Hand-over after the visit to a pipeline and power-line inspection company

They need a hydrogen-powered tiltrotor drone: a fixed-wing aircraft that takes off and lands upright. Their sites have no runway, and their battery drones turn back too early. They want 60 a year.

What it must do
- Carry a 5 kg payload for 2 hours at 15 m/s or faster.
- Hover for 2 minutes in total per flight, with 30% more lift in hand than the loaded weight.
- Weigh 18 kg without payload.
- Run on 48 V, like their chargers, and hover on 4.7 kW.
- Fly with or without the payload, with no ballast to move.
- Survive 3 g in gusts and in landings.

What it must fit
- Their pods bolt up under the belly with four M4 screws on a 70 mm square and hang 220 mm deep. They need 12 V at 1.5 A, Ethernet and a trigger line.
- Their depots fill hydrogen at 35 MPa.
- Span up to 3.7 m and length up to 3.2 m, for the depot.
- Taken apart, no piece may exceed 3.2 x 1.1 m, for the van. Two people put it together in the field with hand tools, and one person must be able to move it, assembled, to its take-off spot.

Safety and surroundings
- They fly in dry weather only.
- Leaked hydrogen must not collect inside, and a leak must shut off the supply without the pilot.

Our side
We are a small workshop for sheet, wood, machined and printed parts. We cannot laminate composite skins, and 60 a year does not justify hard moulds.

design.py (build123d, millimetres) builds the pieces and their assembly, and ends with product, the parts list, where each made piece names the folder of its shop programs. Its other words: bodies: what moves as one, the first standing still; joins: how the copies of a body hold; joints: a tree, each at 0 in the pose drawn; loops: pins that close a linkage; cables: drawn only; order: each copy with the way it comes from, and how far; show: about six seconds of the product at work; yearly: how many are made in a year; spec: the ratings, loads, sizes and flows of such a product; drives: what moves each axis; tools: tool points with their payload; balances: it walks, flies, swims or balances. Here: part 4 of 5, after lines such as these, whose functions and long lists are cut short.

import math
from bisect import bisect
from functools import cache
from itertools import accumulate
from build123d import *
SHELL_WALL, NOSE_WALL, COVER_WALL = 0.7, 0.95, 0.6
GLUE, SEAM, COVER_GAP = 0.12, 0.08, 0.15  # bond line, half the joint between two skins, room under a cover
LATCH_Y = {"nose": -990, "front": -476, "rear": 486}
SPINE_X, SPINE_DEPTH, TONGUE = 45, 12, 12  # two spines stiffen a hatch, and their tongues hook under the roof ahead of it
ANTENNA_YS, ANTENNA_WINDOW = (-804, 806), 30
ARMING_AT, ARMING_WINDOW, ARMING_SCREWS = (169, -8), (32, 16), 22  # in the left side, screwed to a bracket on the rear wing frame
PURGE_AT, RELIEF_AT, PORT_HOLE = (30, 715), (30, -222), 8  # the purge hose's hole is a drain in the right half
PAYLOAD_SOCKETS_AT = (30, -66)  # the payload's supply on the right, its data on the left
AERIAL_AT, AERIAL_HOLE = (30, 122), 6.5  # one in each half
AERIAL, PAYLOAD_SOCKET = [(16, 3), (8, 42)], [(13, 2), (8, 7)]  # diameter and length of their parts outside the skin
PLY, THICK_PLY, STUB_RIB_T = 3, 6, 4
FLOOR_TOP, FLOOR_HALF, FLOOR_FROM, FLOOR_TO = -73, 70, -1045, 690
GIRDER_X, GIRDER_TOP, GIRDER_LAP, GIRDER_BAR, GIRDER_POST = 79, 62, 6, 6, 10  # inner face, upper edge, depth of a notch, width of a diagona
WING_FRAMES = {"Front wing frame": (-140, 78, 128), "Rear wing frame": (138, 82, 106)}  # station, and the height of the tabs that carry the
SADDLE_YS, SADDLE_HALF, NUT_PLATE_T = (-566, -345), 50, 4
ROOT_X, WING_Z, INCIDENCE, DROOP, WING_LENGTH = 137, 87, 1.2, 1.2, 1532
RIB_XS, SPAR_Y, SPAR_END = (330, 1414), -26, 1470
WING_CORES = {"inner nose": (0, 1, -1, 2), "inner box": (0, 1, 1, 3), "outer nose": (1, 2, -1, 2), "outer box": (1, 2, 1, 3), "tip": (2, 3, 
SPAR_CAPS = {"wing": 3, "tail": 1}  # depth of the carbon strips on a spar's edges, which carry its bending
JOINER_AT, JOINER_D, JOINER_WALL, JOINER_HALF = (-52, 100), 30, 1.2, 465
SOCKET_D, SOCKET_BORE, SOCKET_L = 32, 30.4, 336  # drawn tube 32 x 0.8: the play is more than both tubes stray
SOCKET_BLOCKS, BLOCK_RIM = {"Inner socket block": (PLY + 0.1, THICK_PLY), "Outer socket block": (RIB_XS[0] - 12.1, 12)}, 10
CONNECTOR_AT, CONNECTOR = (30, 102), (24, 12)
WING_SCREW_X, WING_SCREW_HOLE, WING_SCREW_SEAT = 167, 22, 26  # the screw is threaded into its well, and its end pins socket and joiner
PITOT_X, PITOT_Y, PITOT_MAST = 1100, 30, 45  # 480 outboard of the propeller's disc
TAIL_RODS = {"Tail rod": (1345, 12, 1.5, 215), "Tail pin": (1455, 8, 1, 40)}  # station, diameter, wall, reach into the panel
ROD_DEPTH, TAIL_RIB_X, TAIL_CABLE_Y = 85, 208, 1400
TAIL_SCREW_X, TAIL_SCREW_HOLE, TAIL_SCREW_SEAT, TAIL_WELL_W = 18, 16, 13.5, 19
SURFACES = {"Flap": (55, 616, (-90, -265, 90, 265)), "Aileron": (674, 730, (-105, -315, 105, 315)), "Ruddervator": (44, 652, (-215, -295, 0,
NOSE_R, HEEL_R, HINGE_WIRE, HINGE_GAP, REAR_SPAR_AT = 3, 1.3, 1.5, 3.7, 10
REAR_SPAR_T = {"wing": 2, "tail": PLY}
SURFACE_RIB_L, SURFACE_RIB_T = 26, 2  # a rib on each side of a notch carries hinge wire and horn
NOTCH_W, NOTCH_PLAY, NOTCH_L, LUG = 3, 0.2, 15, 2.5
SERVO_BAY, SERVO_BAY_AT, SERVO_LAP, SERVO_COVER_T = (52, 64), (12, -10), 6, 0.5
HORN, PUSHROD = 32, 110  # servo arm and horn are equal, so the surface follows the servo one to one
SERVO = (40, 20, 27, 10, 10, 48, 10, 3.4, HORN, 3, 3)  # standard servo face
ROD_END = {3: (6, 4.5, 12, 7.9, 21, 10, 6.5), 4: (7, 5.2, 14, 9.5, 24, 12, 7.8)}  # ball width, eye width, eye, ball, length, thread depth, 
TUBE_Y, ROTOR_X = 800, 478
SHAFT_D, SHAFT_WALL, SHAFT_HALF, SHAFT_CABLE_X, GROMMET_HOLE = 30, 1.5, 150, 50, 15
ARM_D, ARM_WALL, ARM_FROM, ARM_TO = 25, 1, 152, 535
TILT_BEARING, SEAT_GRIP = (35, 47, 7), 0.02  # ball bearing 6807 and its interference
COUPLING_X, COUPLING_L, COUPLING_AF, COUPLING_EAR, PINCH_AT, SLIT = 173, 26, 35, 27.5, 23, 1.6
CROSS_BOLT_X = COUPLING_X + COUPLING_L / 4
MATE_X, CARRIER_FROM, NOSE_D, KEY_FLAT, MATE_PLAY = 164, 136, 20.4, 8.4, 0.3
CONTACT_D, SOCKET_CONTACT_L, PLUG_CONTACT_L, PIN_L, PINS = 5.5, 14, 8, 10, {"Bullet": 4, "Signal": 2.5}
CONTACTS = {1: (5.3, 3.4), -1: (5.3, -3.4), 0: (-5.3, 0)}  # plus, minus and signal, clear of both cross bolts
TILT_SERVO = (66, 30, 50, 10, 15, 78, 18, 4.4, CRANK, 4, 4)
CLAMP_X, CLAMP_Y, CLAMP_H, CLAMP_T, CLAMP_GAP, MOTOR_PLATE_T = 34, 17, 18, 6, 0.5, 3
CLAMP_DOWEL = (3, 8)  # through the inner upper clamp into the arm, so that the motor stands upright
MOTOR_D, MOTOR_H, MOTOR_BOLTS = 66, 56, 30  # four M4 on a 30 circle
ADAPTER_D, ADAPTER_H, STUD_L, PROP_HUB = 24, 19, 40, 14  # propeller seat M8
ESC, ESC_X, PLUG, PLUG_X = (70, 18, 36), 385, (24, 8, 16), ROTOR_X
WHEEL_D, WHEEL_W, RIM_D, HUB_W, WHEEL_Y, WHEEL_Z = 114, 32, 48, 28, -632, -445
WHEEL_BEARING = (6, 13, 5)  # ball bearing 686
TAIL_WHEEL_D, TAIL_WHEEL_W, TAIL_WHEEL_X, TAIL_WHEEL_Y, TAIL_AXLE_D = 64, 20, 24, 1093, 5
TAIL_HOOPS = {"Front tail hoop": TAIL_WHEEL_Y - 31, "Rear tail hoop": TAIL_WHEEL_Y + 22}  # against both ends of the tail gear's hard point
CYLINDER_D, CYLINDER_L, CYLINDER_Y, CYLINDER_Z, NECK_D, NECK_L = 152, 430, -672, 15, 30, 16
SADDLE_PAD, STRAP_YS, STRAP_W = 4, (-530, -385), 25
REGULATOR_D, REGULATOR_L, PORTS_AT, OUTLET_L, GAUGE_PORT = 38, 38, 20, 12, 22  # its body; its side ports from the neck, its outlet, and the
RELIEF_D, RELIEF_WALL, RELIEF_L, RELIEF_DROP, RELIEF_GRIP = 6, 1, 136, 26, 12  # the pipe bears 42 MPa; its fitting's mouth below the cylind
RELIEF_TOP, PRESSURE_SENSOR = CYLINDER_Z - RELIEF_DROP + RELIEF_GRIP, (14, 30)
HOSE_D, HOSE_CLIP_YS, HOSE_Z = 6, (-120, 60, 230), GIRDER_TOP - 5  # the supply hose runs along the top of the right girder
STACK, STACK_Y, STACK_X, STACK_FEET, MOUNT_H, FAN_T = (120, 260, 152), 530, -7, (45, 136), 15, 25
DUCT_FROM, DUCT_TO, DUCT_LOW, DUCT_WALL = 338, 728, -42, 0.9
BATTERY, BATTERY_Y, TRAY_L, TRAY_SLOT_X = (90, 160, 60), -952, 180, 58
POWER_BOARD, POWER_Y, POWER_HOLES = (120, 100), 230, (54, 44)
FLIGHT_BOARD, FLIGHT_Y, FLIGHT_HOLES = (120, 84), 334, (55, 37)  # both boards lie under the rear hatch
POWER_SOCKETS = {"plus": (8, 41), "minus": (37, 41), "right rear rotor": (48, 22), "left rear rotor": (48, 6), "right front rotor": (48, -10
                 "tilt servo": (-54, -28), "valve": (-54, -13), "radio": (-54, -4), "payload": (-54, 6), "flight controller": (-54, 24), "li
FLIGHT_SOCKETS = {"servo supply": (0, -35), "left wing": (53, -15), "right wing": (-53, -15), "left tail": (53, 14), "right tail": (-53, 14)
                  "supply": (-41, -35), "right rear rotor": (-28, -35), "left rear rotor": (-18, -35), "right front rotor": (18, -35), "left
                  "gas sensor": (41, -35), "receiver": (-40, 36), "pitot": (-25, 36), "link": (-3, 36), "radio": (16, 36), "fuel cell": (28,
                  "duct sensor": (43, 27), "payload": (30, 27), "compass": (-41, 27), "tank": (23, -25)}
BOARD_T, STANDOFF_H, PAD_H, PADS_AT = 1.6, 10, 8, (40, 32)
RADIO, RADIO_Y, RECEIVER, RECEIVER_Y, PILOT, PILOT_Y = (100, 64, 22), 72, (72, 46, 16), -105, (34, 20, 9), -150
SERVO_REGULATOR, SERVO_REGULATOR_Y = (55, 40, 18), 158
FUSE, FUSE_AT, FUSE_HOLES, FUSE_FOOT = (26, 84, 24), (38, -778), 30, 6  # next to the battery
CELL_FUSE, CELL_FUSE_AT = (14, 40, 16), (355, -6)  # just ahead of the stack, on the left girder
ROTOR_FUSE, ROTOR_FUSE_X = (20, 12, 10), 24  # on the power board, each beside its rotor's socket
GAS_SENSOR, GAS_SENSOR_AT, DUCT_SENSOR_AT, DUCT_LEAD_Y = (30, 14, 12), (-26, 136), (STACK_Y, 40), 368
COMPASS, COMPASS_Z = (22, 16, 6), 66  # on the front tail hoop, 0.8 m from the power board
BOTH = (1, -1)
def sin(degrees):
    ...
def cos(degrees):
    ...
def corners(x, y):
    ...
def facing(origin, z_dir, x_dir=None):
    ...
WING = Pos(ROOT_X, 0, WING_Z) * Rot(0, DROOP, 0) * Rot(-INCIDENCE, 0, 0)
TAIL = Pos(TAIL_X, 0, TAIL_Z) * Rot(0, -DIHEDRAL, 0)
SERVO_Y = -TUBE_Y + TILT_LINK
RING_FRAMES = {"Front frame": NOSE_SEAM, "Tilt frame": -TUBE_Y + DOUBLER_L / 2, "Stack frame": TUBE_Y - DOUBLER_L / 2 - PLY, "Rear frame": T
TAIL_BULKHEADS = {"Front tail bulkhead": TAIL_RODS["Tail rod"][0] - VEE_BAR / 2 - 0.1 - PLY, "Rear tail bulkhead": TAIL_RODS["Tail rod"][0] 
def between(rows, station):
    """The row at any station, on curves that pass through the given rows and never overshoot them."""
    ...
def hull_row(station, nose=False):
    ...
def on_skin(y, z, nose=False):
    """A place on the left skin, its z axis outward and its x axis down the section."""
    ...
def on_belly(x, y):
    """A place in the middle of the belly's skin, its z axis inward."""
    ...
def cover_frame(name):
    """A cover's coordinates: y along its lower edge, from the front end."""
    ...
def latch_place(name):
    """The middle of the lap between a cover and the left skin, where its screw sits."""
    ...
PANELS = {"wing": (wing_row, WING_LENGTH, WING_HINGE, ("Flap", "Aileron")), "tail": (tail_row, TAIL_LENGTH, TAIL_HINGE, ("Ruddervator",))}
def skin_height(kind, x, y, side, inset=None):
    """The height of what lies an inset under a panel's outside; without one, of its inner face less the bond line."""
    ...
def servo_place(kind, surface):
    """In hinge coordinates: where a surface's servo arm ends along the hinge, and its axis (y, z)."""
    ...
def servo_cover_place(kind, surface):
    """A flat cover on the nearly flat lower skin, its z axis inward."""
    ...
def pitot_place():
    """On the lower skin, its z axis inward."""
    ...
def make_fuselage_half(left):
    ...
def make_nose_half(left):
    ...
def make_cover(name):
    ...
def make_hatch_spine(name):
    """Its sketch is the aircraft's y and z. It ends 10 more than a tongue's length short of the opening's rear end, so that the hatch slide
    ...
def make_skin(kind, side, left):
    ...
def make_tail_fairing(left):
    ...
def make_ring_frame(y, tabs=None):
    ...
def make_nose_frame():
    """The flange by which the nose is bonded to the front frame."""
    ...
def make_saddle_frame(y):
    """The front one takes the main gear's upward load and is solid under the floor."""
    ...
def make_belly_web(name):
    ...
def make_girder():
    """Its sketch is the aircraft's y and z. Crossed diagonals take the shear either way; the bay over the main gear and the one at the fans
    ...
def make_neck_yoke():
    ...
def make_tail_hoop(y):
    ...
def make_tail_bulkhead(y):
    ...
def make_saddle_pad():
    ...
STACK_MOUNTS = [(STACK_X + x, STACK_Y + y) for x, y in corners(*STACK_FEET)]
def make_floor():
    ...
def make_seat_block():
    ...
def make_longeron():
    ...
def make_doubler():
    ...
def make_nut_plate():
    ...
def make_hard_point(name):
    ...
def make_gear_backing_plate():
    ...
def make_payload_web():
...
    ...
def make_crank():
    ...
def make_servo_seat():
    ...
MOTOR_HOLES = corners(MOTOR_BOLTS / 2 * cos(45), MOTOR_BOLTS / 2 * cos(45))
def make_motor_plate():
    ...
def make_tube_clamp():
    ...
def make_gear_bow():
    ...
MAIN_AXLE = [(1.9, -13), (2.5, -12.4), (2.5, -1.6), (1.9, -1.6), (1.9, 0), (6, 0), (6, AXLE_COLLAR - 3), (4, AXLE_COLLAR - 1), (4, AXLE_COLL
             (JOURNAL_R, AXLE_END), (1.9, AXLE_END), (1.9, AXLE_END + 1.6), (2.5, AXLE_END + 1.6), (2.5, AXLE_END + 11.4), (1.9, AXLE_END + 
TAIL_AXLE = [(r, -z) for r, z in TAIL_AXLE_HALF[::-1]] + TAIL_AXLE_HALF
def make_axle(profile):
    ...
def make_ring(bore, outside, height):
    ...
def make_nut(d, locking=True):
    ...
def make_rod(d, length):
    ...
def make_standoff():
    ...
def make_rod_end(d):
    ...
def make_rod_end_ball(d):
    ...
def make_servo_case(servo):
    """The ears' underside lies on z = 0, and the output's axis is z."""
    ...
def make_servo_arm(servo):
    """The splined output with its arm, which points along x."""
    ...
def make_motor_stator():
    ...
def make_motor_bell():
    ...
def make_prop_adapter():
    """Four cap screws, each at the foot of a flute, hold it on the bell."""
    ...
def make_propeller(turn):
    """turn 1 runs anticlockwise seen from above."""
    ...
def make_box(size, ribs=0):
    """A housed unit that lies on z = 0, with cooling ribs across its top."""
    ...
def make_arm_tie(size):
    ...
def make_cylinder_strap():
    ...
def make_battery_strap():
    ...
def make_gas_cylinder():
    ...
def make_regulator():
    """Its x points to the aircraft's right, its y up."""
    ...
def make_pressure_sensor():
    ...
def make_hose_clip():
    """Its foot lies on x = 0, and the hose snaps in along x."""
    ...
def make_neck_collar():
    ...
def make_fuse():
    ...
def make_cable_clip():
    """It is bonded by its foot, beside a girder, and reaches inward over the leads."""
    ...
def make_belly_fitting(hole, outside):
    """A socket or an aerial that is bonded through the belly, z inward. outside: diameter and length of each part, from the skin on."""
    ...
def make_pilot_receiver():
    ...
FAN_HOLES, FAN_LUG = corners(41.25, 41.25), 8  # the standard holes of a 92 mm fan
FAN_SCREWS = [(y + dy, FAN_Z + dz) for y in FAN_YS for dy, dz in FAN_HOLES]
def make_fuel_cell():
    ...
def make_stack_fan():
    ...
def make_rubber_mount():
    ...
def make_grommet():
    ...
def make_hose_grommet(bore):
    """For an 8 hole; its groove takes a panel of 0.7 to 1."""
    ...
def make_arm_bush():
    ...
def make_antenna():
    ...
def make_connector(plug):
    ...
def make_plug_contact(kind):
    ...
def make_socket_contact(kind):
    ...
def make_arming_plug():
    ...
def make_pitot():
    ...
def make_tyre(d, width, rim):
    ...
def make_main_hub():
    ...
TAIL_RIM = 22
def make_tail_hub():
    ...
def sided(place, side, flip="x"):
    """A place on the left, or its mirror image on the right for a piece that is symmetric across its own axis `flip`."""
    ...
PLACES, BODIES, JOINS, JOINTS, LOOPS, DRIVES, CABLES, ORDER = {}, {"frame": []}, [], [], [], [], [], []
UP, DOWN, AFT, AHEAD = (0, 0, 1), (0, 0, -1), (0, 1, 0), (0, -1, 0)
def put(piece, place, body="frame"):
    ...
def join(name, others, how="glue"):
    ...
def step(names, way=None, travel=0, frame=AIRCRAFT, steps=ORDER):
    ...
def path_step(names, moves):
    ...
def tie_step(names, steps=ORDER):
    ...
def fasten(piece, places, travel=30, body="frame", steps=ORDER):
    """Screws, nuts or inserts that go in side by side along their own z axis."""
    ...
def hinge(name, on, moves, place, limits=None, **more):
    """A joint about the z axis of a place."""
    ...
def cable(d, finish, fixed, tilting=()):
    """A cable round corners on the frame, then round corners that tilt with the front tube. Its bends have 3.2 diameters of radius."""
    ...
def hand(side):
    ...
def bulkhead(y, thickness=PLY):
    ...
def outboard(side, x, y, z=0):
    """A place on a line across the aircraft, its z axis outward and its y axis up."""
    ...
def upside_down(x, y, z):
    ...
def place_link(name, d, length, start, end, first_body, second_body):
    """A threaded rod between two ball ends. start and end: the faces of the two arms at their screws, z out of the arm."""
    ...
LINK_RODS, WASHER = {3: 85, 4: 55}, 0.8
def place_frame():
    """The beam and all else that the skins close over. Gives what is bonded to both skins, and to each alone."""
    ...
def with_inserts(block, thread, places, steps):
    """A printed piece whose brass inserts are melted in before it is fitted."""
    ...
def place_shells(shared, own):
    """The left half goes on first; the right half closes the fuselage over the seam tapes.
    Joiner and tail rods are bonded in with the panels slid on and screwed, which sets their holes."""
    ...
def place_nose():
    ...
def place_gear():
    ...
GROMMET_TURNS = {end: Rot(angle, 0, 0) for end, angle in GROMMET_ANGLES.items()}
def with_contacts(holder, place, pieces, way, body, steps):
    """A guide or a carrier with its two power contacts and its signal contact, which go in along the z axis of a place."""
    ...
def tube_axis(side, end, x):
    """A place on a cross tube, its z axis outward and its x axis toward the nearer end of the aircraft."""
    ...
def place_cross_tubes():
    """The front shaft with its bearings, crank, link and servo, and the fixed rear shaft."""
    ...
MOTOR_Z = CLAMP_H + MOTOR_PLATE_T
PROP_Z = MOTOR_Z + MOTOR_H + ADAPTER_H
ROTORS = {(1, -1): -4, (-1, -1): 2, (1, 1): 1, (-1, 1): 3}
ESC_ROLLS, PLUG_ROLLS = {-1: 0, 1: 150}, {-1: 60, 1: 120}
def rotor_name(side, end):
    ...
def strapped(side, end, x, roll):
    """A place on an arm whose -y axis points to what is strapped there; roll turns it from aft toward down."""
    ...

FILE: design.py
def place_arm(side, end):
    body, rotor, y, out, steps, head = "tilt" if end < 0 else "frame", rotor_name(side, end), end * TUBE_Y, (side, 0, 0), [], []
    top = Pos(side * ROTOR_X, y, 0)
    arm = put("Rotor arm", outboard(side, ARM_FROM, y), body)
    step(arm, steps=steps)
    bush = put("Arm bush", outboard(side, ARM_TO, y), body)
    step(bush, out, 15, steps=steps)
    join(bush, [arm])
    guide = put("Lead guide", tube_axis(side, end, ARM_FROM), body)
    step(with_contacts(guide, tube_axis(side, end, MATE_X + MATE_PLAY), ("Bullet connector", "Signal plug"), UP, body, steps), (-side, 0, 0), 35, steps=steps)
    join(guide, [arm])
    clamps = {way: [put("Tube clamp", outboard(1, side * ROTOR_X + x - CLAMP_T / 2, y) * Rot(0, 0, 90 - 90 * way), body) for x in (-CLAMP_X, CLAMP_X)] for way in BOTH}
    step(clamps[1], UP, 30, steps=steps)
    dowel = put("Clamp dowel", Pos(side * (ROTOR_X - CLAMP_X), y, CLAMP_H - CLAMP_DOWEL[1]), body)
    step(dowel, UP, 20, steps=steps)
    join(dowel, [clamps[1][side < 0]], "press")
    step(put("Motor plate", top * Pos(0, 0, CLAMP_H), body), steps=head)
    motor = top * Pos(0, 0, MOTOR_Z)
    unit = [put("Motor stator", motor, body), put("Motor bell", motor, rotor), put("Propeller adapter", motor * Pos(0, 0, MOTOR_H), rotor)]
    step(unit, UP, 30, steps=head)
    fasten("Button screw M4x10", [top * upside_down(a, b, CLAMP_H) for a, b in MOTOR_HOLES], 20, body, head)
    steps.append({"group": rotor + " motor", "steps": head})
    step(f"@{rotor} motor", UP, 30, steps=steps)
    step(clamps[-1], DOWN, 30, steps=steps)
    fasten("Cap screw M3x50", [top * Pos(a, b, MOTOR_Z) for a, b in corners(CLAMP_X, CLAMP_Y)], 70, body, steps)
    fasten("Lock nut M3", [top * upside_down(a, b, -CLAMP_H) for a, b in corners(CLAMP_X, CLAMP_Y)], 20, body, steps)
    join(arm, clamps[1] + clamps[-1], "clamp")
    for piece, x, roll, spread in (("Speed controller", ESC_X, ESC_ROLLS[end], (-28, 28)), ("Arm plug", PLUG_X, PLUG_ROLLS[end], (0,))):
        place = strapped(side, end, x, roll)
        box = put(piece, place * facing((0, -ARM_D / 2, 0), AHEAD, UP), body)
        step(box, AHEAD, 20, place, steps)
        ties = [put(f"{piece} tie", place * Pos(0, 0, z), body) for z in spread]
        tie_step(ties, steps)
        for tie in ties:
            join(tie, [box, arm], "tie")
    ORDER.append({"group": rotor + " arm", "steps": steps})
    place = outboard(side, COUPLING_X + 0.03, y)
    coupling = put(f"{hand(side)} arm coupling", place, body)
    step(coupling, out, 30)
    step(f"@{rotor} arm", out, 70)
    join(coupling, [arm], "clamp")
    fasten("Cap screw M3x45", [Pos(side * (CROSS_BOLT_X + 0.03), y, COUPLING_AF / 2)], 60, body)
    fasten("Lock nut M3", [upside_down(side * (CROSS_BOLT_X + 0.03), y, -COUPLING_AF / 2)], 20, body)
    fasten("Cap screw M4x16", [Pos(side * (COUPLING_X + 0.03 + z), y - PINCH_AT, EAR_HALF) for z in PINCH_ZS], 30, body)
    hinge(rotor, body, rotor, motor)
    DRIVES.append({"joint": rotor, "by": unit[:2], "rated": 2.4, "peak": 3.6, "speed": 5600 * 6, "brake": False})


def place_propeller(side, end):
    rotor, seat = rotor_name(side, end), Pos(side * ROTOR_X, end * TUBE_Y, PROP_Z) * Rot(0, 0, ROTORS[side, end])
    step(put("Anticlockwise propeller" if side * end < 0 else "Clockwise propeller", seat, rotor), UP, 60)
    step(put("Propeller washer", seat * Pos(0, 0, PROP_HUB), rotor), UP, 40)
    fasten("Lock nut M8", [seat * Pos(0, 0, PROP_HUB + 2)], 40, rotor)


def place_equipment():
    plate_z, steps = FLOOR_TOP + PAD_H, []
    plate = put("Damped plate", Pos(0, FLIGHT_Y, plate_z))
    step(plate, steps=steps)
    posts = [(x, FLIGHT_Y + y) for x, y in corners(*FLIGHT_HOLES)]
    fasten("Standoff", [Pos(x, y, plate_z + PLY) for x, y in posts], steps=steps)
    fasten("Button screw M3x8", [upside_down(x, y, plate_z) for x, y in posts], steps=steps)
    step(put("Flight controller", Pos(0, FLIGHT_Y, plate_z + PLY + STANDOFF_H)), UP, 20, steps=steps)
    fasten("Button screw M3x6", [Pos(x, y, plate_z + PLY + STANDOFF_H + BOARD_T) for x, y in posts], steps=steps)
    pads = [put("Damping pad", Pos(x, FLIGHT_Y + y, FLOOR_TOP)) for x, y in corners(*PADS_AT)]
    step(pads, DOWN, 20, steps=steps)
    for pad in pads:
        join(pad, [plate, "Floor-1"])
    controller = {"group": "flight controller", "steps": steps}
    for piece, y in (("Pilot receiver", PILOT_Y), ("RTK receiver", RECEIVER_Y), ("Radio", RADIO_Y), ("Servo regulator", SERVO_REGULATOR_Y)):
        name = put(piece, Pos(0, y, FLOOR_TOP))
        path_step([name], [(0, 0, 40), (0, POWER_Y + 20 - y, 0), (0, 0, 220)])
        join(name, ["Floor-1"])
    board = put("Power board", Pos(0, POWER_Y, FLOOR_TOP + STANDOFF_H))
    fuses = [put("Rotor fuse", Pos(ROTOR_FUSE_X, POWER_Y + POWER_SOCKETS[rotor_name(*rotor)][1], POWER_TOP)) for rotor in ROTORS]
    steps = []
    step(board, steps=steps)
    step(fuses, UP, 20, steps=steps)
    join(board, fuses)
    ORDER.append({"group": "power board", "steps": steps})
    step("@power board", UP, 250)
    fasten("Button screw M3x6", [Pos(x, POWER_Y + y, FLOOR_TOP + STANDOFF_H + BOARD_T) for x, y in corners(*POWER_HOLES)])
    fans = [put("Fuel cell fan", outboard(1, STACK_X + STACK[0] / 2, STACK_Y + y, STACK_Z + FAN_Z)) for y in FAN_YS]
    steps = []
    step([put("Fuel cell", Pos(STACK_X, STACK_Y, STACK_Z)), *fans], steps=steps)
    fasten("Cap screw M4x16", [outboard(1, STACK_X + STACK[0] / 2 + FAN_LUG, STACK_Y + y, STACK_Z + z) for y, z in FAN_SCREWS], 40, steps=steps)
    ORDER.append({"group": "fuel cell", "steps": steps})
    step("@fuel cell", UP, 220)
    fasten("Cap screw M4x8", [Pos(x, y, STACK_Z + 3) for x, y in STACK_MOUNTS])
    axis, steps = facing((0, CYLINDER_Y, CYLINDER_Z), AFT, (-1, 0, 0)), []
    cylinder = put("Hydrogen cylinder", axis)
    step(cylinder, steps=steps)
    step(put("Neck collar", axis * Pos(0, 0, CYLINDER_L - NECK_L / 2)), AFT, 30, steps=steps)
    neck = axis * Pos(0, 0, CYLINDER_L)
    regulator = put("Regulator", neck)
    step(regulator, AFT, 30, steps=steps)
    fasten("Pressure sensor", [neck * facing((GAUGE_PORT, 0, PORTS_AT), (1, 0, 0))], 20, steps=steps)
    ORDER.append({"group": "cylinder", "steps": steps})
    step("@cylinder", UP, 260)
    join(*fasten("Relief pipe", [upside_down(*RELIEF_AT, RELIEF_TOP)], RELIEF_L + 10), [regulator], "crimp")
    battery = put("Battery", Pos(0, BATTERY_Y, FLOOR_TOP + PLY))
    path_step([battery], [(0, 0, 70), (0, -25, 0), (0, 0, 180)])
    for piece, held, ys in (("Cylinder strap", cylinder, STRAP_YS), ("Battery strap", battery, (BATTERY_Y - 50, BATTERY_Y + 50))):
        straps = [put(piece, bulkhead(y, 0)) for y in ys]
        tie_step(straps)
        for strap in straps:
            join(strap, [held, "Floor-1"], "tie")
    ORDER.append(controller)
    step("@flight controller", UP, 250)


DEFLECTIONS = {("Aileron", 1): 12, ("Aileron", -1): -5}  # trailing edge down
THROWS = {"Flap": (0, 30), "Aileron": (-20, 20), "Ruddervator": (-25, 25)}


def place_servo(kind, surface, side, spar, steps):
    """A servo on its rib, against the rear spar."""
    frame, name, inner = (WING if kind == "wing" else TAIL) * PANELS[kind][2], f"{hand(side).lower()} {surface.lower()}", []
    _, y, z = servo_place(kind, surface)
    x = servo_rib_x(kind, surface)
    rib = put(f"{surface} servo rib", sided(frame * Pos(x + THICK_PLY * (side < 0), 0, 0) * RIB_PLANE, side, "z"))
    step(rib, steps=inner)
    case = frame * Pos(x + THICK_PLY, y, z) * RIB_PLANE
    arm = case * Rot(0, 0, -90 - DEFLECTIONS.get((surface, side), 0))
    unit = [put("Surface servo", sided(case, side, "y")), put("Surface servo arm", sided(arm, side, "y"), name + " servo arm")]
    step(unit, UP, 40, sided(case, side), inner)
    fasten("Tapping screw", [sided(case * Pos(a, b, 3), side) for a, b in servo_holes(SERVO)], 20, steps=inner)
    steps.append({"group": name + " servo", "steps": inner})
    step(f"@{name} servo", AHEAD, 20, sided(frame, side), steps)
    join(rib, [spar])
    hinge(name + " servo", "frame", name + " servo arm", sided(case, side))
    DRIVES.append({"joint": name, "by": unit, "rated": 1.5, "peak": 3.2, "speed": 375, "brake": False})
    return rib, arm * Pos(HORN, 0, SERVO[3] + 2 + SERVO[9])


def place_surface(kind, surface, side, spar, arm_end, steps):
    """A control surface with its horn and brackets on the hinge wire, and its pushrod."""
    frame, name, inner = (WING if kind == "wing" else TAIL) * PANELS[kind][2], f"{hand(side).lower()} {surface.lower()}", []
    start, length, notches = SURFACES[surface]
    angle = DEFLECTIONS.get((surface, side), 0)
    middle = frame * Pos(start + length / 2, 0, 0) * Rot(-angle, 0, 0)
    core = put(f"{surface} core", sided(middle, side), name)
    step(core, steps=inner)
    ribs = [put(f"{kind.capitalize()} surface rib", rib_place(middle, x + way * (NOTCH_W + NOTCH_PLAY + SURFACE_RIB_T) / 2 - SURFACE_RIB_T / 2, SURFACE_RIB_T, side), name) for x in notches for way in BOTH]
    step(ribs, AHEAD, 40, sided(middle, side), inner)
    blade = put(surface, sided(middle, side), name)
    step(blade, (side, 0, 0), length + 10, sided(frame, side), inner)
    horn = put("Horn", sided(middle * Pos(notches[0] - side * NOTCH_W / 2, 0, 0) * RIB_PLANE, side, "z"), name)
    step(horn, DOWN, 25, sided(middle, side), inner)
    brackets = [put("Hinge bracket", sided(frame * Pos(x - side * LUG / 2, 0, 0) * RIB_PLANE, side, "z")) for x in hinge_places(surface)]
    step(brackets, AHEAD, 20, sided(frame, side), inner)
    wire = put(f"{surface} hinge wire", sided(middle * RIB_PLANE, side), name)
    step(wire, (side, 0, 0), length + 10, sided(frame, side), inner)
    join(blade, [core, *ribs])
    join(horn, [wire, *ribs[:2]])
    join(spar, brackets)
    steps.append({"group": name, "steps": inner})
    step("@" + name, AFT, 110, sided(frame, side), steps)
    ends = [sided(place, side) for place in (arm_end, middle * Pos(notches[0] + NOTCH_W / 2, 0, -HORN) * RIB_PLANE)]
    steps.append(place_link(name + " pushrod", 3, PUSHROD, *ends, name + " servo arm", name))
    step(f"@{name} pushrod", DOWN, 30, sided(frame, side), steps)
    for end, body in zip(ends, (name + " servo arm", name)):
        fasten("Button screw M3x10", [end * Pos(0, 0, ROD_END[3][0])], 16, body, steps)
    hinge(name, "frame", name, sided(frame, side) * facing((0, 0, 0), (-1, 0, 0)), [limit - angle for limit in THROWS[surface]])


def rib_place(frame, x, thickness, side):
    return sided(frame * Pos(x + thickness * (side < 0), 0, 0) * RIB_PLANE, side, "z")


def close_panel(kind, side, parts, cores, caps, spar, steps):
    """Servos, the cores round them, skins and control surfaces of a wing or tail panel. caps: the upper and the lower spar cap."""
    frame, surfaces = sided(WING if kind == "wing" else TAIL, side), PANELS[kind][3]
    servos = [place_servo(kind, surface, side, spar, steps) for surface in surfaces]
    step(cores, UP, 90, frame, steps)
    skins = [put(f"{hand(side)} {level} {kind} skin", frame) for level in ("upper", "lower")]
    for skin, cap, way in zip(skins, caps, (UP, DOWN)):
        step(skin, way, 90, frame, steps)
        join(skin, [*parts, *cores, cap, *(rib for rib, _ in servos)])
    join(skins[0], skins[1:])
    for surface in surfaces:
        cover = put("Servo cover", sided((WING if kind == "wing" else TAIL) * servo_cover_place(kind, surface) * Pos(0, 0, SERVO_COVER_T * (side < 0)), side, "z"))
        step(cover, DOWN, 30, frame, steps)
        join(cover, skins[1:])
    for surface, (_, arm_end) in zip(surfaces, servos):
        place_surface(kind, surface, side, spar, arm_end, steps)
    return skins


def rear_spar_place(kind, side):
    return sided((WING if kind == "wing" else TAIL) * PANELS[kind][2] * bulkhead(-REAR_SPAR_AT - REAR_SPAR_T[kind] * (1 + (side < 0)), REAR_SPAR_T[kind]), side, "z")


def place_wing(side):
    frame, out, steps = sided(WING, side), (side, 0, 0), []
    plane = sided(WING * bulkhead(SPAR_Y - PLY / 2 - PLY * (side < 0)), side, "z")
    spar, *caps = (put(piece, plane) for piece in ("Wing spar", "Upper spar cap", "Lower spar cap"))
    step(spar, steps=steps)
    ribs = [put(f"Wing rib {k}", rib_place(WING, x, PLY, side)) for k, x in enumerate(RIB_XS, 1)]
    step(ribs, UP, 70, frame, steps)
    for cap, way in zip(caps, (UP, DOWN)):
        step(cap, way, 30, frame, steps)
    root = put("Wing root rib", rib_place(WING, 0, PLY, side))
    step(root, (-side, 0, 0), 20, frame, steps)
    rear = put("Wing rear spar", rear_spar_place("wing", side))
    step(rear, AFT, 90, frame, steps)
    blocks = [put(name, rib_place(WING, *where, side)) for name, where in SOCKET_BLOCKS.items()]
    step(blocks, AHEAD, 280, frame, steps)
    cores = {name: put(f"{hand(side)} {name} core", frame) for name in WING_CORES}
    noses = [cores.pop(name) for name, (_, _, way, _) in WING_CORES.items() if way < 0]
    step(noses, AHEAD, 60, frame, steps)
    socket = put("Wing socket", outboard(side, ROOT_X, *JOINER_AT))
    step(socket, (-side, 0, 0), SOCKET_L + 10, steps=steps)
    screw = Pos(side * WING_SCREW_X, *JOINER_AT)
    well = put("Wing screw well", screw)
    step(with_inserts(well, 5, [screw * Pos(0, 0, WING_SCREW_SEAT)], steps), UP, 50, steps=steps)
    join(spar, [root, *ribs, *caps, *noses])
    join(rear, ribs[:-1])
    join(socket, [root, ribs[0], well])
    for block, rib in zip(blocks, (root, ribs[0])):
        join(block, [socket, spar, rib])
    skins = close_panel("wing", side, [root, *ribs, rear, *noses], list(cores.values()), caps, rear, steps)
    plug = put("Root plug", outboard(-side, -ROOT_X + 0.9, *CONNECTOR_AT))
    step(plug, (-side, 0, 0), 25, steps=steps)
    join(plug, [root])
    if side > 0:
        pitot = put("Pitot probe", WING * pitot_place())
        step(pitot, DOWN, 20, frame, steps)
        join(pitot, skins[1:])
    ORDER.append({"group": f"{hand(side).lower()} wing", "steps": steps})
    step(f"@{hand(side).lower()} wing", out, JOINER_HALF - ROOT_X + 20)
    fasten("Cap screw M5x16", [screw * Pos(0, 0, WING_SCREW_SEAT)], 40)

def place_tail(side):
    frame, steps = sided(TAIL, side), []
    rear = put("Tail spar", rear_spar_place("tail", side))
    step(rear, steps=steps)
    y = rear_spar_y("tail", 0) + 0.1 + PLY / 2
    height = skin_height("tail", TAIL_SPAR_ENDS[1], y + PLY / 2, 1) - SPAR_CAPS["tail"] / 2
    caps = [put("Tail spar cap", sided(TAIL * Pos(sum(TAIL_SPAR_ENDS) / 2, y, way * height), side)) for way in BOTH]
    for cap, way in zip(caps, (UP, DOWN)):
        step(cap, way, 15, frame, steps)
    ribs = [put("Tail root rib", rib_place(TAIL, 0, PLY, side)), put("Tail rib", rib_place(TAIL, TAIL_RIB_X, PLY, side))]
    step(ribs, UP, 30, frame, steps)
    screw = sided(TAIL * Pos(TAIL_SCREW_X, TAIL_RODS["Tail rod"][0], 0), side)
    well = put("Tail screw well", screw)
    step(with_inserts(well, 4, [screw * Pos(0, 0, TAIL_SCREW_SEAT)], steps), UP, 30, frame, steps)
    join(rear, ribs + caps)
    join(well, ribs[:1])
    close_panel("tail", side, ribs, [put(f"{level} tail core", sided(TAIL, side, "z")) for level in ("Inner", "Outer")], caps, rear, steps)
    ORDER.append({"group": f"{hand(side).lower()} tail", "steps": steps})
    step(f"@{hand(side).lower()} tail", (side, 0, 0), TAIL_RODS["Tail rod"][3] + 20, frame)
    fasten("Button screw M4x10", [screw * Pos(0, 0, TAIL_SCREW_SEAT)], 30)


def place_covers():
    """A hatch is laid on and pushed forward, so that its tongues go under the roof."""
    for name, rise in (("front", 2), ("rear", 0.8)):
        hatch, steps = put(f"{name.capitalize()} hatch", cover_frame(name)), []
        spines = [put(f"{name.capitalize()} hatch spine", Pos(side * SPINE_X - PLY / 2, 0, 0) * RIB_PLANE) for side in BOTH]
        step(hatch, steps=steps)
        step(spines, DOWN, 80, steps=steps)
        join(hatch, spines)
        ORDER.append({"group": name + " hatch", "steps": steps})
        path_step([f"@{name} hatch"], [(0, TONGUE + 2, rise), (0, 0, 170)])
    step(put("Nose cover", cover_frame("nose")), UP, 170, cover_frame("nose"))
    for name in LATCH_Y:
        for side in BOTH:
            fasten("Cover screw" if name == "nose" else "Hatch latch", [sided(latch_place(name), side, "y") * Pos(0, 0, COVER_GAP + COVER_WALL + 0.03)], 15)


# ======== Harness. Power keeps to the floor's left edge and signals to the right
TRUNK = [(-690, 0), (85, 0), (165, 9), (690, 9)]  # station, and how far the lanes move outward to pass the boards
# A lane: its distance from the middle and its height above the floor
LANES = {"plus": (65.5, 4.3), "minus": (56.3, 4.3), "antenna": (-54, 1.5), "valve": (-57.5, 1.6), "tilt servo": (-61.5, 2.1), "gas sensor": (-65.3, 1.6),
         "radio": (-54, 6), "payload": (-57.5, 6), "receiver": (-61, 6), "pilot": (-64.5, 6), "tank": (-61, 10), "payload link": (-57.5, 10),
         "left tail": (51, 6), "right tail": (-62, 1.6), "compass": (-65.5, 6)}
POWER_TOP, FLIGHT_TOP = FLOOR_TOP + STANDOFF_H + BOARD_T, FLOOR_TOP + PAD_H + PLY + STANDOFF_H + BOARD_T
RED, DARK, ORANGE, GREY, HOSE = "red rubber", "black rubber", "#f07828 rubber", "grey rubber", "#d8e4ea plastic"
STACK_FRONT, REGULATOR_Y = STACK_Y - STACK[1] / 2, CYLINDER_Y + CYLINDER_L + PORTS_AT
MAIN_LEAD, CELL_LEAD = 8.5, 4.2  # 16 and 4 mm2


def trunk(lane, first, last):
    """The corners of a run along an edge of the floor."""
    x, high = LANES.get(lane, lane)
    ends = [(y, between(TRUNK, y)[1]) for y in (first, last)]
    inner = sorted((row for row in TRUNK if min(first, last) + 25 < row[0] < max(first, last) - 25), reverse=first > last)
    return [(x + math.copysign(shift, x), y, FLOOR_TOP + high) for y, shift in (ends[0], *inner, ends[1])]


def on_power_board(socket, rise=36, pole=0):
    x, y = POWER_SOCKETS[socket]
    return [(x - 3.6 * pole, POWER_Y + y, POWER_TOP + z) for z in (0, rise)]


def on_flight_board(socket, rise=26):
    x, y = FLIGHT_SOCKETS[socket]
    return [(x, FLIGHT_Y + y, FLIGHT_TOP + z) for z in (0, rise)]


def from_flight_board(socket, rise, lane, last):
    """From a socket across the board, down into a lane and along it."""
    start, way = on_flight_board(socket, rise), 1 if last > FLIGHT_Y else -1
    run = trunk(lane, start[0][1] + 60 * way, last)
    return [*start, (run[0][0], start[0][1] + 18 * way, start[1][2]), *run]


def through_belly(x, y, high, depth):
    """Down from a height to what stands in the belly, to a depth above the skin."""
    return [(x, y, high), (x, y, on_belly(x, y).position.Z + depth)]


def wire_supply():
    (plug_y, plug_z), plug_x, low = ARMING_AT, on_skin(*ARMING_AT).position.X - 18, FLOOR_TOP + FUSE[2] / 2
    back, (fuse_x, fuse_y), fuse_half = BATTERY_Y + BATTERY[1] / 2, FUSE_AT, FUSE[1] / 2
    cable(MAIN_LEAD, RED, [(fuse_x, back, low), (fuse_x, fuse_y - fuse_half, low)])
    cable(MAIN_LEAD, RED, [(fuse_x, fuse_y + fuse_half, low), (fuse_x, -722, low), *trunk("plus", -665, 85), (70, plug_y - 8, plug_z), (plug_x, plug_y - 8, plug_z)])
    cable(MAIN_LEAD, RED, [(plug_x, plug_y + 8, plug_z), (62, plug_y + 8, plug_z), *on_power_board("plus", plug_z - POWER_TOP)[::-1]])
    cable(MAIN_LEAD, DARK, [(19, back, low), (19, -715, low), *trunk("minus", -645, 165), (66, 205, FLOOR_TOP + 4.3), (66, 205, 6), *on_power_board("minus", 6 - POWER_TOP)[::-1]])
    x, (y, z) = GIRDER_X - CELL_FUSE[2] / 2, CELL_FUSE_AT
    cable(CELL_LEAD, RED, [(40, STACK_FRONT, 30), (40, y, 30), (x, y, 30), (x, y, z + CELL_FUSE[0] / 2)])
    cable(CELL_LEAD, RED, [(x, y - CELL_FUSE[1] / 2, z), (x, y - 40, z), (x + 3, plug_y, 6), (plug_x - 8, plug_y, plug_z + 6), (plug_x, plug_y, plug_z + 6)])
    terminal = on_power_board("minus")[0]
    cable(CELL_LEAD, DARK, [(28, STACK_FRONT, 20), (28, 310, 20), (31, 295, -25), (31, terminal[1] + 4, -35), (31, terminal[1] + 4, POWER_TOP)])
    top = FLOOR_TOP + SERVO_REGULATOR[2]
    cable(4, RED, [*on_power_board("servo regulator", 28), (16, SERVO_REGULATOR_Y, POWER_TOP + 28), (16, SERVO_REGULATOR_Y, top)])
    cable(6, RED, [(-16, SERVO_REGULATOR_Y, top), (-16, SERVO_REGULATOR_Y, FLIGHT_TOP + 28), *on_flight_board("servo supply", 28)[::-1]])
    high, y = CYLINDER_Z + 75, REGULATOR_Y + 18
    cable(3, GREY, [*on_power_board("valve", 26), (-62, 165, POWER_TOP + 26), *trunk("valve", 100, y), (-57.5, y, high), (0, REGULATOR_Y, high), (0, REGULATOR_Y, CYLINDER_Z + 50)])
    cable(4, GREY, [*on_power_board("tilt servo", 22), (-68, 165, POWER_TOP + 18), *trunk("tilt servo", 105, -640), (-55, -682, -40), (-55, SERVO_Y + TILT_SERVO[1] / 2, -40)])
    x, y = PAYLOAD_SOCKETS_AT
    cable(3, RED, [*on_power_board("payload", 36), (-60, 160, POWER_TOP + 36), *trunk("payload", 88, y), *through_belly(-x, y, FLOOR_TOP + 12, 9)])


def lay_hoses():
    """Supply to the stack, and the stack's purge overboard."""
    x, outlet = 1.5 + HOSE_D / 2 - GIRDER_X, CYLINDER_Y + CYLINDER_L + REGULATOR_L + OUTLET_L
    cable(HOSE_D, HOSE, [(0, outlet, CYLINDER_Z), (0, outlet + 16, CYLINDER_Z), (x, HOSE_CLIP_YS[0] - 24, HOSE_Z), (x, HOSE_CLIP_YS[-1] + 16, HOSE_Z), (0, 340, HOSE_Z), (0, STACK_FRONT, HOSE_Z)])
    cable(5, HOSE, [(PURGE_AT[0], STACK_FRONT + STACK[1], -30), *through_belly(*PURGE_AT, -30, -6)])


def wire_avionics():
    radio_z, radio_back, low = FLOOR_TOP + RADIO[2] / 2, RADIO_Y + RADIO[1] / 2, FLOOR_TOP + 6
    cable(4, RED, [*on_power_board("flight controller", 46), *on_flight_board("supply", 35)[::-1]])
    cable(5, GREY, [*on_power_board("link", 53), *on_flight_board("link", 42)[::-1]])
    cable(3, RED, [*on_power_board("radio", 31), (-42, radio_back + 55, POWER_TOP + 31), (-42, radio_back + 20, radio_z), (-42, radio_back, radio_z)])
    for socket, rise, x, y in (("radio", 28, RADIO[0] / 2, radio_back - 8), ("receiver", 20, RECEIVER[0] / 2, RECEIVER_Y + 17), ("pilot", 32, PILOT[0] / 2, PILOT_Y)):
        cable(3, GREY, [*from_flight_board(socket, rise, socket, y + 20 * (socket == "radio")), *[(-62, y, low)] * (socket == "radio"), (-x, y, low)])
    cable(3, GREY, [*on_flight_board("fuel cell", 22), (FLIGHT_SOCKETS["fuel cell"][0], STACK_FRONT, FLIGHT_TOP + 22)])
    (x, z), y = GAS_SENSOR_AT, WING_FRAMES["Front wing frame"][0] - GAS_SENSOR[2] / 2
    cable(3, GREY, [*from_flight_board("gas sensor", 21, "gas sensor", y - 20), (-73, y - 20, 100), (x, y, 105), (x, y, z - GAS_SENSOR[1] / 2)])
    (y, z), x = DUCT_SENSOR_AT, DUCT_X + DUCT_WALL + GAS_SENSOR[2] - 2
    cable(3, GREY, [*on_flight_board("duct sensor", 40), (55, DUCT_LEAD_Y, z), (x, DUCT_LEAD_Y, z), (x, y - GAS_SENSOR[0] / 2, z)])
    end = GAUGE_PORT + PRESSURE_SENSOR[1]
    cable(3, GREY, [*from_flight_board("tank", 39, "tank", REGULATOR_Y), (-end - 14, REGULATOR_Y, CYLINDER_Z), (-end, REGULATOR_Y, CYLINDER_Z)])
    y = TAIL_HOOPS["Front tail hoop"] - COMPASS[2]
    cable(3, GREY, [*from_flight_board("compass", 26, "compass", 690), (-68, TUBE_Y - 60, -40), (-60, TUBE_Y + 60, -30), (0, y - 50, COMPASS_Z), (0, y, COMPASS_Z)])
    x, y = PAYLOAD_SOCKETS_AT
    cable(3, GREY, [*from_flight_board("payload", 48, "payload link", y + 40), *through_belly(x - 2, y, FLOOR_TOP + 18, 9)])
    cable(4, GREY, [(x + 2, RADIO_Y - RADIO[1] / 2, radio_z), *through_belly(x + 1.6, y, radio_z, 9)])
    for side in BOTH:
        cable(2.5, DARK, [(side * AERIAL_AT[0], radio_back, radio_z), *through_belly(side * AERIAL_AT[0], AERIAL_AT[1], radio_z, 9)])
    for y, way, start in zip(ANTENNA_YS, BOTH, (RECEIVER_Y - 18, RECEIVER_Y - 11)):
        crown, run = hull_row(y)[3], trunk("antenna", start, y + 150 * way)
        cable(2.5, DARK, [(-RECEIVER[0] / 2, start, run[0][2]), *run, (-66, y + 118 * way, FLOOR_TOP + 6), (-66, y + 118 * way, crown - 45), (0, y, crown - 45), (0, y, crown - 7)])


def wire_rotor(side, end):
    """Supply and signal through shaft and arm to the speed controller, and three phase leads along the top of the arm."""
    rotor, y, k = rotor_name(side, end), end * TUBE_Y, (1 - side) // 2
    esc_roll, plug_roll, esc_r, plug_r = ESC_ROLLS[end], PLUG_ROLLS[end], (ARM_D + ESC[1]) / 2, (ARM_D + PLUG[1]) / 2
    esc_end, esc_start = ESC_X + ESC[0] / 2, ESC_X - ESC[0] / 2
    parts = (MATE_X - SOCKET_CONTACT_L, MATE_X + MATE_PLAY + PLUG_CONTACT_L)  # where the leads end in the sockets and begin again in the plugs

    def lay(d, finish, fixed, carried):
        cable(d, finish, *((fixed, carried) if end < 0 else (fixed + carried,)))

    def beside(x, roll, radius, across=0.0):
        return (side * x, y + radius * cos(roll) + across * sin(roll), across * cos(roll) - radius * sin(roll))

    def into_shaft(out, across, lane):
        """Up from the floor and, with slack for the tilt, through the grommet."""
        mouth = [(Pos(SHAFT_CABLE_X, y, 0) * GROMMET_TURNS[end] * Pos(side * out, across, high)).position for high in (36, 12)]
        level = mouth[1].Z + 8.5 * (end < 0)
        x, rise = mouth[0].X, y + (100 if end < 0 else -62) + across
        lead = [(x, rise, -51), (x, rise, level), (x, y + 66, level)] if end < 0 else [(x + 8, rise, -51), (x, rise, level)]
        return lead, [*mouth[end > 0:], (mouth[1].X, y + lane[0], lane[1])]

    def in_arm(lane, *xs):
        return [(side * x, y + lane[0], lane[1]) for x in xs]

    for pole, finish in ((1, RED), (-1, DARK)):
        near, lane = (end * 5.5, 1.9 * pole - 2.2 * (end < 0)), (end * CONTACTS[pole][0], CONTACTS[pole][1])
        lead, inside = into_shaft(1.8, 1.8 * pole, near)
        x, socket = 60.7 - 1.9 * pole + 3.8 * side, on_power_board(rotor, 35 + 2 * side * end, pole)
        run = [(socket[1][0], 130, socket[1][2]), *trunk((x, 10.5), 80, -640)] if end < 0 else [(x + 9, socket[1][1] + 22, socket[1][2]), *trunk((x, 1.8), 320, 685)]
        low, plug = y - 5 * end + 1.9 * pole, [beside(x, plug_roll, plug_r + 0.5, 3.6 * pole) for x in (PLUG_X + 16, PLUG_X + 12, PLUG_X - 12, PLUG_X - 16)]
        lay(3.5, finish, [*socket, *run, *lead], [*inside, *in_arm(near, 100), *in_arm(lane, 130, parts[0])])
        lay(3.5, finish, [], [*in_arm(lane, parts[1], ARM_TO + 16 + 2 * pole), (side * (ARM_TO + 16 + 2 * pole), low, -24), (side * (ROTOR_X + 28), low, -20.5), *plug[:2]])
        lay(3.5, finish, [], [*plug[2:], (side * (ROTOR_X - 28), low, -20.5), (side * (ROTOR_X - 38), low, -20.5),
                              *(beside(x, esc_roll, esc_r + 2 * pole, 11 * end) for x in (esc_end + 5, esc_end))])
    near, lane = (-end * 6.2, 3.5), (end * CONTACTS[0][0], CONTACTS[0][1])
    lead, inside = into_shaft(4.4, 0, near)
    run = from_flight_board(rotor, 14 + 3 * k, (-67.7 - 1.6 * k, 0.8) if end < 0 else (-57 - 1.6 * k, 0.8), 660 * end)
    cross = [(x, y + 118 if end < 0 else y - 72 + 2 * k, -51 + 2 * k) for x in (-60, 40)]
    outside = [(side * x, y - end * 24, -4) for x in (ARM_TO + 16, esc_end + 12)]
    lay(1.5, GREY, [*run, *cross, *lead], [*inside, *in_arm(near, 100), *in_arm(lane, 130, parts[0])])
    lay(1.5, GREY, [], [*in_arm(lane, parts[1], ARM_TO + 16), *outside, *(beside(x, esc_roll, esc_r + 2, -6 * end) for x in (esc_end + 4, esc_end))])
    for n in (-1, 0, 1):
        top, turn = -90 + 11.5 * n, esc_start - 20 + 3.2 * n * -end
        goal = esc_roll - 360 * (end > 0) + 9 * n + 12 * (end > 0)
        lay(3, ORANGE, [], [(side * x, y + 3.2 * n, MOTOR_Z + 5) for x in (ROTOR_X - MOTOR_D / 2 + 2, ROTOR_X - 46)]
            + [beside(ROTOR_X - 62, top, 18), beside(turn, top, 18), beside(turn, (top + goal) / 2, 22), beside(turn, goal, esc_r + 2), beside(esc_start, goal, esc_r + 2)])


def wire_surfaces(side):
    def carried(frame, *points):
        return [(side * p.X, p.Y, p.Z) for p in ((frame * Pos(point)).position for point in points)]

    def to_root(start, x, offset):
        """Up to the girder's top, forward along it and out to the root socket."""
        return [*start, (side * x, 280, GIRDER_TOP + 6), (side * x, y + 45, GIRDER_TOP + 6), (side * x, y + offset, z), (side * (ROOT_X - 15), y + offset, z)]

    def from_root(offset):
        return [(side * x, y + offset, z) for x in (ROOT_X + 13.1, ROOT_X + 40)]

    name, (y, z) = hand(side).lower(), CONNECTOR_AT
    cable(5, GREY, to_root(on_flight_board(name + " wing", 85), 75, 3))
    for surface, offset in (("Flap", 6), ("Aileron", 0)):
        mouth, *loop = servo_lead("wing", surface)
        cable(3, GREY, from_root(offset) + carried(WING, (mouth.X, y + offset, mouth.Z), *loop))
    if side > 0:
        cable(3, GREY, to_root(on_flight_board("pitot", 120), 70, -6))
        cable(3, GREY, from_root(-6) + carried(WING, (PITOT_X - 40, y - 6, 12), *((pitot_place() * Pos(0, 0, high)).position for high in (24, 0))))
    way = [(side * 60, TUBE_Y - 60, -45), (side * 50, TUBE_Y + 60, -36), (side * 8, 1250, 58), (side * 8, TAIL_CABLE_Y - 30, 58)]
    cable(3, GREY, [*from_flight_board(name + " tail", 20, name + " tail", 690), *way, *carried(TAIL, (-66, TAIL_CABLE_Y, 0), *servo_lead("tail", "Ruddervator"))])


def place_aircraft():
    place_shells(*place_frame())
    place_gear()
    place_cross_tubes()
    place_nose()
    place_equipment()
    for side, end in ROTORS:
        place_arm(side, end)
    for side in BOTH:
        place_wing(side)
        place_tail(side)
    place_covers()
    for side, end in ROTORS:
        place_propeller(side, end)
    wire_supply()
    lay_hoses()
    wire_avionics()
    for side, end in ROTORS:
        wire_rotor(side, end)
    for side in BOTH:
        wire_surfaces(side)


place_aircraft()


def copies(piece, shape):
    return [place * shape for place in PLACES[piece]]


if __name__ == "__main__":
    assembly = Compound(children=[
        *copies("Left fuselage half", make_fuselage_half(True)),  # Left fuselage half
        *copies("Left nose half", make_nose_half(True)),  # Left nose half
        *copies("Left upper wing skin", make_skin("wing", 1, True)),  # Left upper wing skin
        *copies("Left lower wing skin", make_skin("wing", -1, True)),  # Left lower wing skin
        *copies("Left upper tail skin", make_skin("tail", 1, True)),  # Left upper tail skin
        *copies("Left lower tail skin", make_skin("tail", -1, True)),  # Left lower tail skin
        *copies("Left tail fairing", make_tail_fairing(True)),  # Left tail fairing
        *copies("Right fuselage half", make_fuselage_half(False)),  # Right fuselage half
        *copies("Right nose half", make_nose_half(False)),  # Right nose half
        *copies("Right upper wing skin", make_skin("wing", 1, False)),  # Right upper wing skin
        *copies("Right lower wing skin", make_skin("wing", -1, False)),  # Right lower wing skin
        *copies("Right upper tail skin", make_skin("tail", 1, False)),  # Right upper tail skin
        *copies("Right lower tail skin", make_skin("tail", -1, False)),  # Right lower tail skin
        *copies("Right tail fairing", make_tail_fairing(False)),  # Right tail fairing
        *copies("Nose cover", make_cover("nose")),  # Nose cover
        *copies("Front hatch", make_cover("front")),  # Front hatch
        *copies("Rear hatch", make_cover("rear")),  # Rear hatch
        *copies("Centre cover", make_cover("centre")),  # Centre cover
        *copies("Front frame", make_ring_frame(RING_FRAMES["Front frame"])),  # Front frame
        *copies("Tilt frame", make_ring_frame(RING_FRAMES["Tilt frame"])),  # Tilt frame
        *copies("Stack frame", make_ring_frame(RING_FRAMES["Stack frame"])),  # Stack frame
        *copies("Rear frame", make_ring_frame(RING_FRAMES["Rear frame"])),  # Rear frame
        *copies("Front wing frame", make_ring_frame(WING_FRAMES["Front wing frame"][0], tabs=WING_FRAMES["Front wing frame"][1:])),  # Front wing frame
        *copies("Rear wing frame", make_ring_frame(WING_FRAMES["Rear wing frame"][0], tabs=WING_FRAMES["Rear wing frame"][1:])),  # Rear wing frame
        *copies("Nose frame", make_nose_frame()),  # Nose frame
        *copies("Front saddle frame", make_saddle_frame(SADDLE_YS[0])),  # Front saddle frame
        *copies("Rear saddle frame", make_saddle_frame(SADDLE_YS[1])),  # Rear saddle frame
        *copies("Floor", make_floor()),  # Floor
        *copies("Girder", make_girder()),  # Girder
        *copies("Neck yoke", make_neck_yoke()),  # Neck yoke
        *copies("Doubler", make_doubler()),  # Doubler
        *copies("Seat block", make_seat_block()),  # Seat block
        *copies("Stub rib", make_stub_rib()),  # Stub rib
        *copies("Battery tray", make_battery_tray()),  # Battery tray
        *copies("Damped plate", make_damped_plate()),  # Damped plate
        *copies("Wing spar", make_wing_spar()),  # Wing spar
        *copies("Payload web", make_payload_web()),  # Payload web
        *copies("Nose web", make_belly_web("Nose web")),  # Nose web
        *copies("Servo web", make_belly_web("Servo web")),  # Servo web
        *copies("Gear web", make_belly_web("Gear web")),  # Gear web
        *copies("Front stack web", make_belly_web("Front stack web")),  # Front stack web
        *copies("Rear stack web", make_belly_web("Rear stack web")),  # Rear stack web
        *copies("Front tail hoop", make_tail_hoop(TAIL_HOOPS["Front tail hoop"])),  # Front tail hoop
        *copies("Rear tail hoop", make_tail_hoop(TAIL_HOOPS["Rear tail hoop"])),  # Rear tail hoop
        *copies("Front tail bulkhead", make_tail_bulkhead(TAIL_BULKHEADS["Front tail bulkhead"])),  # Front tail bulkhead
        *copies("Rear tail bulkhead", make_tail_bulkhead(TAIL_BULKHEADS["Rear tail bulkhead"])),  # Rear tail bulkhead
        *copies("Front hatch spine", make_hatch_spine("front")),  # Front hatch spine
        *copies("Rear hatch spine", make_hatch_spine("rear")),  # Rear hatch spine
        *copies("Wing surface rib", make_surface_rib("wing")),  # Wing surface rib
        *copies("Tail surface rib", make_surface_rib("tail")),  # Tail surface rib
        *copies("Servo cover", make_servo_cover()),  # Servo cover
        *copies("Wing root rib", make_wing_rib(0)),  # Wing root rib
        *copies("Wing rib 1", make_wing_rib(RIB_XS[0])),  # Wing rib 1
        *copies("Wing rib 2", make_wing_rib(RIB_XS[1])),  # Wing rib 2
        *copies("Inner socket block", make_socket_block("Inner socket block")),  # Inner socket block
        *copies("Outer socket block", make_socket_block("Outer socket block")),  # Outer socket block
        *copies("Wing rear spar", make_rear_spar("wing")),  # Wing rear spar
        *copies("Tail spar", make_rear_spar("tail")),  # Tail spar
        *copies("Tail root rib", make_tail_rib(0)),  # Tail root rib
        *copies("Tail rib", make_tail_rib(TAIL_RIB_X)),  # Tail rib
        *copies("Longeron", make_longeron()),  # Longeron
        *copies("Saddle pad", make_saddle_pad()),  # Saddle pad
        *copies("Damping pad", make_damping_pad()),  # Damping pad
        *copies("Gear hard point", make_hard_point("Gear hard point")),  # Gear hard point
        *copies("Payload hard point", make_hard_point("Payload hard point")),  # Payload hard point
        *copies("Tail gear hard point", make_hard_point("Tail gear hard point")),  # Tail gear hard point
        *copies("Tail rod socket", make_tail_rod_socket()),  # Tail rod socket
        *copies("Tail pin socket", make_tail_pin_socket()),  # Tail pin socket
        *copies("Gear pad", make_gear_pad()),  # Gear pad
        *copies("Tail gear shoe", make_tail_gear_shoe()),  # Tail gear shoe
        *copies("Air duct", make_air_duct()),  # Air duct
        *copies("Arming bracket", make_arming_bracket()),  # Arming bracket
        *copies("Wing screw well", make_wing_screw_well()),  # Wing screw well
        *copies("Tail screw well", make_tail_screw_well()),  # Tail screw well
        *copies("Lead guide", make_lead_guide()),  # Lead guide
        *copies("Contact carrier", make_contact_carrier()),  # Contact carrier
        *copies("Flap", make_surface("wing", "Flap")),  # Flap
        *copies("Flap hinge wire", make_hinge_wire("Flap")),  # Flap hinge wire
        *copies("Flap servo rib", make_servo_rib("wing", "Flap")),  # Flap servo rib
        *copies("Aileron", make_surface("wing", "Aileron")),  # Aileron
        *copies("Aileron hinge wire", make_hinge_wire("Aileron")),  # Aileron hinge wire
        *copies("Aileron servo rib", make_servo_rib("wing", "Aileron")),  # Aileron servo rib
        *copies("Ruddervator", make_surface("tail", "Ruddervator")),  # Ruddervator
        *copies("Ruddervator hinge wire", make_hinge_wire("Ruddervator")),  # Ruddervator hinge wire
        *copies("Ruddervator servo rib", make_servo_rib("tail", "Ruddervator")),  # Ruddervator servo rib
        *copies("Wing joiner", make_tube("Wing joiner")),  # Wing joiner
        *copies("Locating tube", make_tube("Locating tube")),  # Locating tube
        *copies("Wing socket", make_tube("Wing socket")),  # Wing socket
        *copies("Tail rod", make_tube("Tail rod")),  # Tail rod
        *copies("Tail pin", make_tube("Tail pin")),  # Tail pin
        *copies("Tilt shaft", make_tube("Tilt shaft")),  # Tilt shaft
        *copies("Rear shaft", make_tube("Rear shaft")),  # Rear shaft
        *copies("Rotor arm", make_tube("Rotor arm")),  # Rotor arm
        *copies("Tail strut", make_tube("Tail strut")),  # Tail strut
        *copies("Relief pipe", make_tube("Relief pipe")),  # Relief pipe
        *copies("Side plate", make_side_plate()),  # Side plate
        *copies("Rear hub", make_rear_hub()),  # Rear hub
        *copies("Nut plate", make_nut_plate()),  # Nut plate
        *copies("Gear backing plate", make_gear_backing_plate()),  # Gear backing plate
        *copies("Crank", make_crank()),  # Crank
        *copies("Hinge bracket", make_hinge_bracket()),  # Hinge bracket
        *copies("Horn", make_horn()),  # Horn
        *copies("Servo seat", make_servo_seat()),  # Servo seat
        *copies("Arm socket", make_arm_socket()),  # Arm socket
        *copies("Motor plate", make_motor_plate()),  # Motor plate
        *copies("Tube clamp", make_tube_clamp()),  # Tube clamp
        *copies("Gear bow", make_gear_bow()),  # Gear bow
        *copies("Left arm coupling", make_arm_coupling(True)),  # Left arm coupling
        *copies("Right arm coupling", make_arm_coupling(False)),  # Right arm coupling
        *copies("Main axle", make_axle(MAIN_AXLE)),  # Main axle
        *copies("Tail axle", make_axle(TAIL_AXLE)),  # Tail axle
        *copies("Power board", make_board(POWER_BOARD, POWER_HOLES, ("plus", "minus"))),  # Power board
        *copies("Flight controller", make_board(FLIGHT_BOARD, FLIGHT_HOLES)),  # Flight controller
        *copies("Motor stator", make_motor_stator()),  # Motor stator
        *copies("Motor bell", make_motor_bell()),  # Motor bell
        *copies("Propeller adapter", make_prop_adapter()),  # Propeller adapter
        *copies("Anticlockwise propeller", make_propeller(1)),  # Anticlockwise propeller
        *copies("Clockwise propeller", make_propeller(-1)),  # Clockwise propeller
        *copies("Propeller washer", make_ring(8.4, ADAPTER_D, 2)),  # Propeller washer
        *copies("Speed controller", make_box((ESC[0], ESC[2], ESC[1]), 8)),  # Speed controller
        *copies("Arm plug", make_box((PLUG[0], PLUG[2], PLUG[1]))),  # Arm plug
        *copies("Speed controller tie", make_arm_tie(ESC)),  # Speed controller tie
        *copies("Arm plug tie", make_arm_tie(PLUG)),  # Arm plug tie
        *copies("Tilt servo", make_servo_case(TILT_SERVO)),  # Tilt servo
        *copies("Tilt servo arm", make_servo_arm(TILT_SERVO)),  # Tilt servo arm
        *copies("Surface servo", make_servo_case(SERVO)),  # Surface servo
        *copies("Surface servo arm", make_servo_arm(SERVO)),  # Surface servo arm
        *copies("Rod end M3", make_rod_end(3)),  # Rod end M3
        *copies("Rod end ball M3", make_rod_end_ball(3)),  # Rod end ball M3
        *copies("Threaded rod M3", make_rod(3, LINK_RODS[3])),  # Threaded rod M3
        *copies("Jam nut M3", make_nut(3, False)),  # Jam nut M3
        *copies("Rod end M4", make_rod_end(4)),  # Rod end M4
        *copies("Rod end ball M4", make_rod_end_ball(4)),  # Rod end ball M4
        *copies("Threaded rod M4", make_rod(4, LINK_RODS[4])),  # Threaded rod M4
        *copies("Jam nut M4", make_nut(4, False)),  # Jam nut M4

        *copies("Tilt bearing outer ring", make_ring(43.4, TILT_BEARING[1], TILT_BEARING[2])),  # Tilt bearing outer ring
        *copies("Tilt bearing inner ring", make_ring(TILT_BEARING[0], 43.2, TILT_BEARING[2])),  # Tilt bearing inner ring
        *copies("Wheel bearing outer ring", make_ring(8.6, *WHEEL_BEARING[1:])),  # Wheel bearing outer ring
        *copies("Wheel bearing inner ring", make_ring(WHEEL_BEARING[0], 8.2, WHEEL_BEARING[2])),  # Wheel bearing inner ring
        *copies("Main tyre", make_tyre(WHEEL_D, WHEEL_W, RIM_D)),  # Main tyre
        *copies("Main wheel hub", make_main_hub()),  # Main wheel hub
        *copies("Tail tyre", make_tyre(TAIL_WHEEL_D, TAIL_WHEEL_W, TAIL_RIM)),  # Tail tyre
        *copies("Tail wheel hub", make_tail_hub()),  # Tail wheel hub
        *copies("Fuel cell", make_fuel_cell()),  # Fuel cell
        *copies("Fuel cell fan", make_stack_fan()),  # Fuel cell fan
        *copies("Hydrogen cylinder", make_gas_cylinder()),  # Hydrogen cylinder
        *copies("Regulator", make_regulator()),  # Regulator
        *copies("Pressure sensor", make_pressure_sensor()),  # Pressure sensor
        *copies("Battery", make_box(BATTERY)),  # Battery
        *copies("Cylinder strap", make_cylinder_strap()),  # Cylinder strap
        *copies("Battery strap", make_battery_strap()),  # Battery strap
        *copies("Radio", make_box(RADIO, 8)),  # Radio
        *copies("RTK receiver", make_box(RECEIVER)),  # RTK receiver
        *copies("Main fuse", make_fuse()),  # Main fuse
        *copies("Fuel cell fuse", make_box(CELL_FUSE)),  # Fuel cell fuse
        *copies("Rotor fuse", make_box(ROTOR_FUSE)),  # Rotor fuse
        *copies("Servo regulator", make_box(SERVO_REGULATOR, 8)),  # Servo regulator
        *copies("Pilot receiver", make_pilot_receiver()),  # Pilot receiver
        *copies("Radio aerial", make_belly_fitting(AERIAL_HOLE, AERIAL)),  # Radio aerial
        *copies("Payload socket", make_belly_fitting(PORT_HOLE, PAYLOAD_SOCKET)),  # Payload socket
        *copies("Payload data socket", make_belly_fitting(PORT_HOLE, PAYLOAD_SOCKET)),  # Payload data socket
        *copies("Hydrogen sensor", make_box(GAS_SENSOR)),  # Hydrogen sensor
        *copies("Compass", make_box(COMPASS)),  # Compass
        *copies("Bullet connector", make_plug_contact("Bullet")),  # Bullet connector
        *copies("Bullet socket", make_socket_contact("Bullet")),  # Bullet socket
        *copies("Signal plug", make_plug_contact("Signal")),  # Signal plug
        *copies("Signal socket", make_socket_contact("Signal")),  # Signal socket
        *copies("Cable clip", make_cable_clip()),  # Cable clip
        *copies("Hose clip", make_hose_clip()),  # Hose clip
        *copies("Neck collar", make_neck_collar()),  # Neck collar
        *copies("Antenna", make_antenna()),  # Antenna
        *copies("Arming plug", make_arming_plug()),  # Arming plug
        *copies("Pitot probe", make_pitot()),  # Pitot probe
        *copies("Root socket", make_connector(False)),  # Root socket
        *copies("Root plug", make_connector(True)),  # Root plug
        *copies("Rubber mount", make_rubber_mount()),  # Rubber mount
        *copies("Grommet", make_grommet()),  # Grommet
        *copies("Standoff", make_standoff()),  # Standoff
        *copies("Hose grommet", make_hose_grommet(5)),  # Hose grommet
        *copies("Pipe grommet", make_hose_grommet(RELIEF_D)),  # Pipe grommet
        *copies("Arm bush", make_arm_bush()),  # Arm bush
        *copies("Upper spar cap", make_wing_spar_cap(1)),  # Upper spar cap
        *copies("Lower spar cap", make_wing_spar_cap(-1)),  # Lower spar cap
        *copies("Tail spar cap", make_tail_spar_cap()),  # Tail spar cap
        *copies("Left inner nose core", make_wing_core("inner nose", True)),  # Left inner nose core
        *copies("Left inner box core", make_wing_core("inner box", True)),  # Left inner box core
        *copies("Left outer nose core", make_wing_core("outer nose", True)),  # Left outer nose core
        *copies("Left outer box core", make_wing_core("outer box", True)),  # Left outer box core
        *copies("Left tip core", make_wing_core("tip", True)),  # Left tip core
        *copies("Right inner nose core", make_wing_core("inner nose", False)),  # Right inner nose core
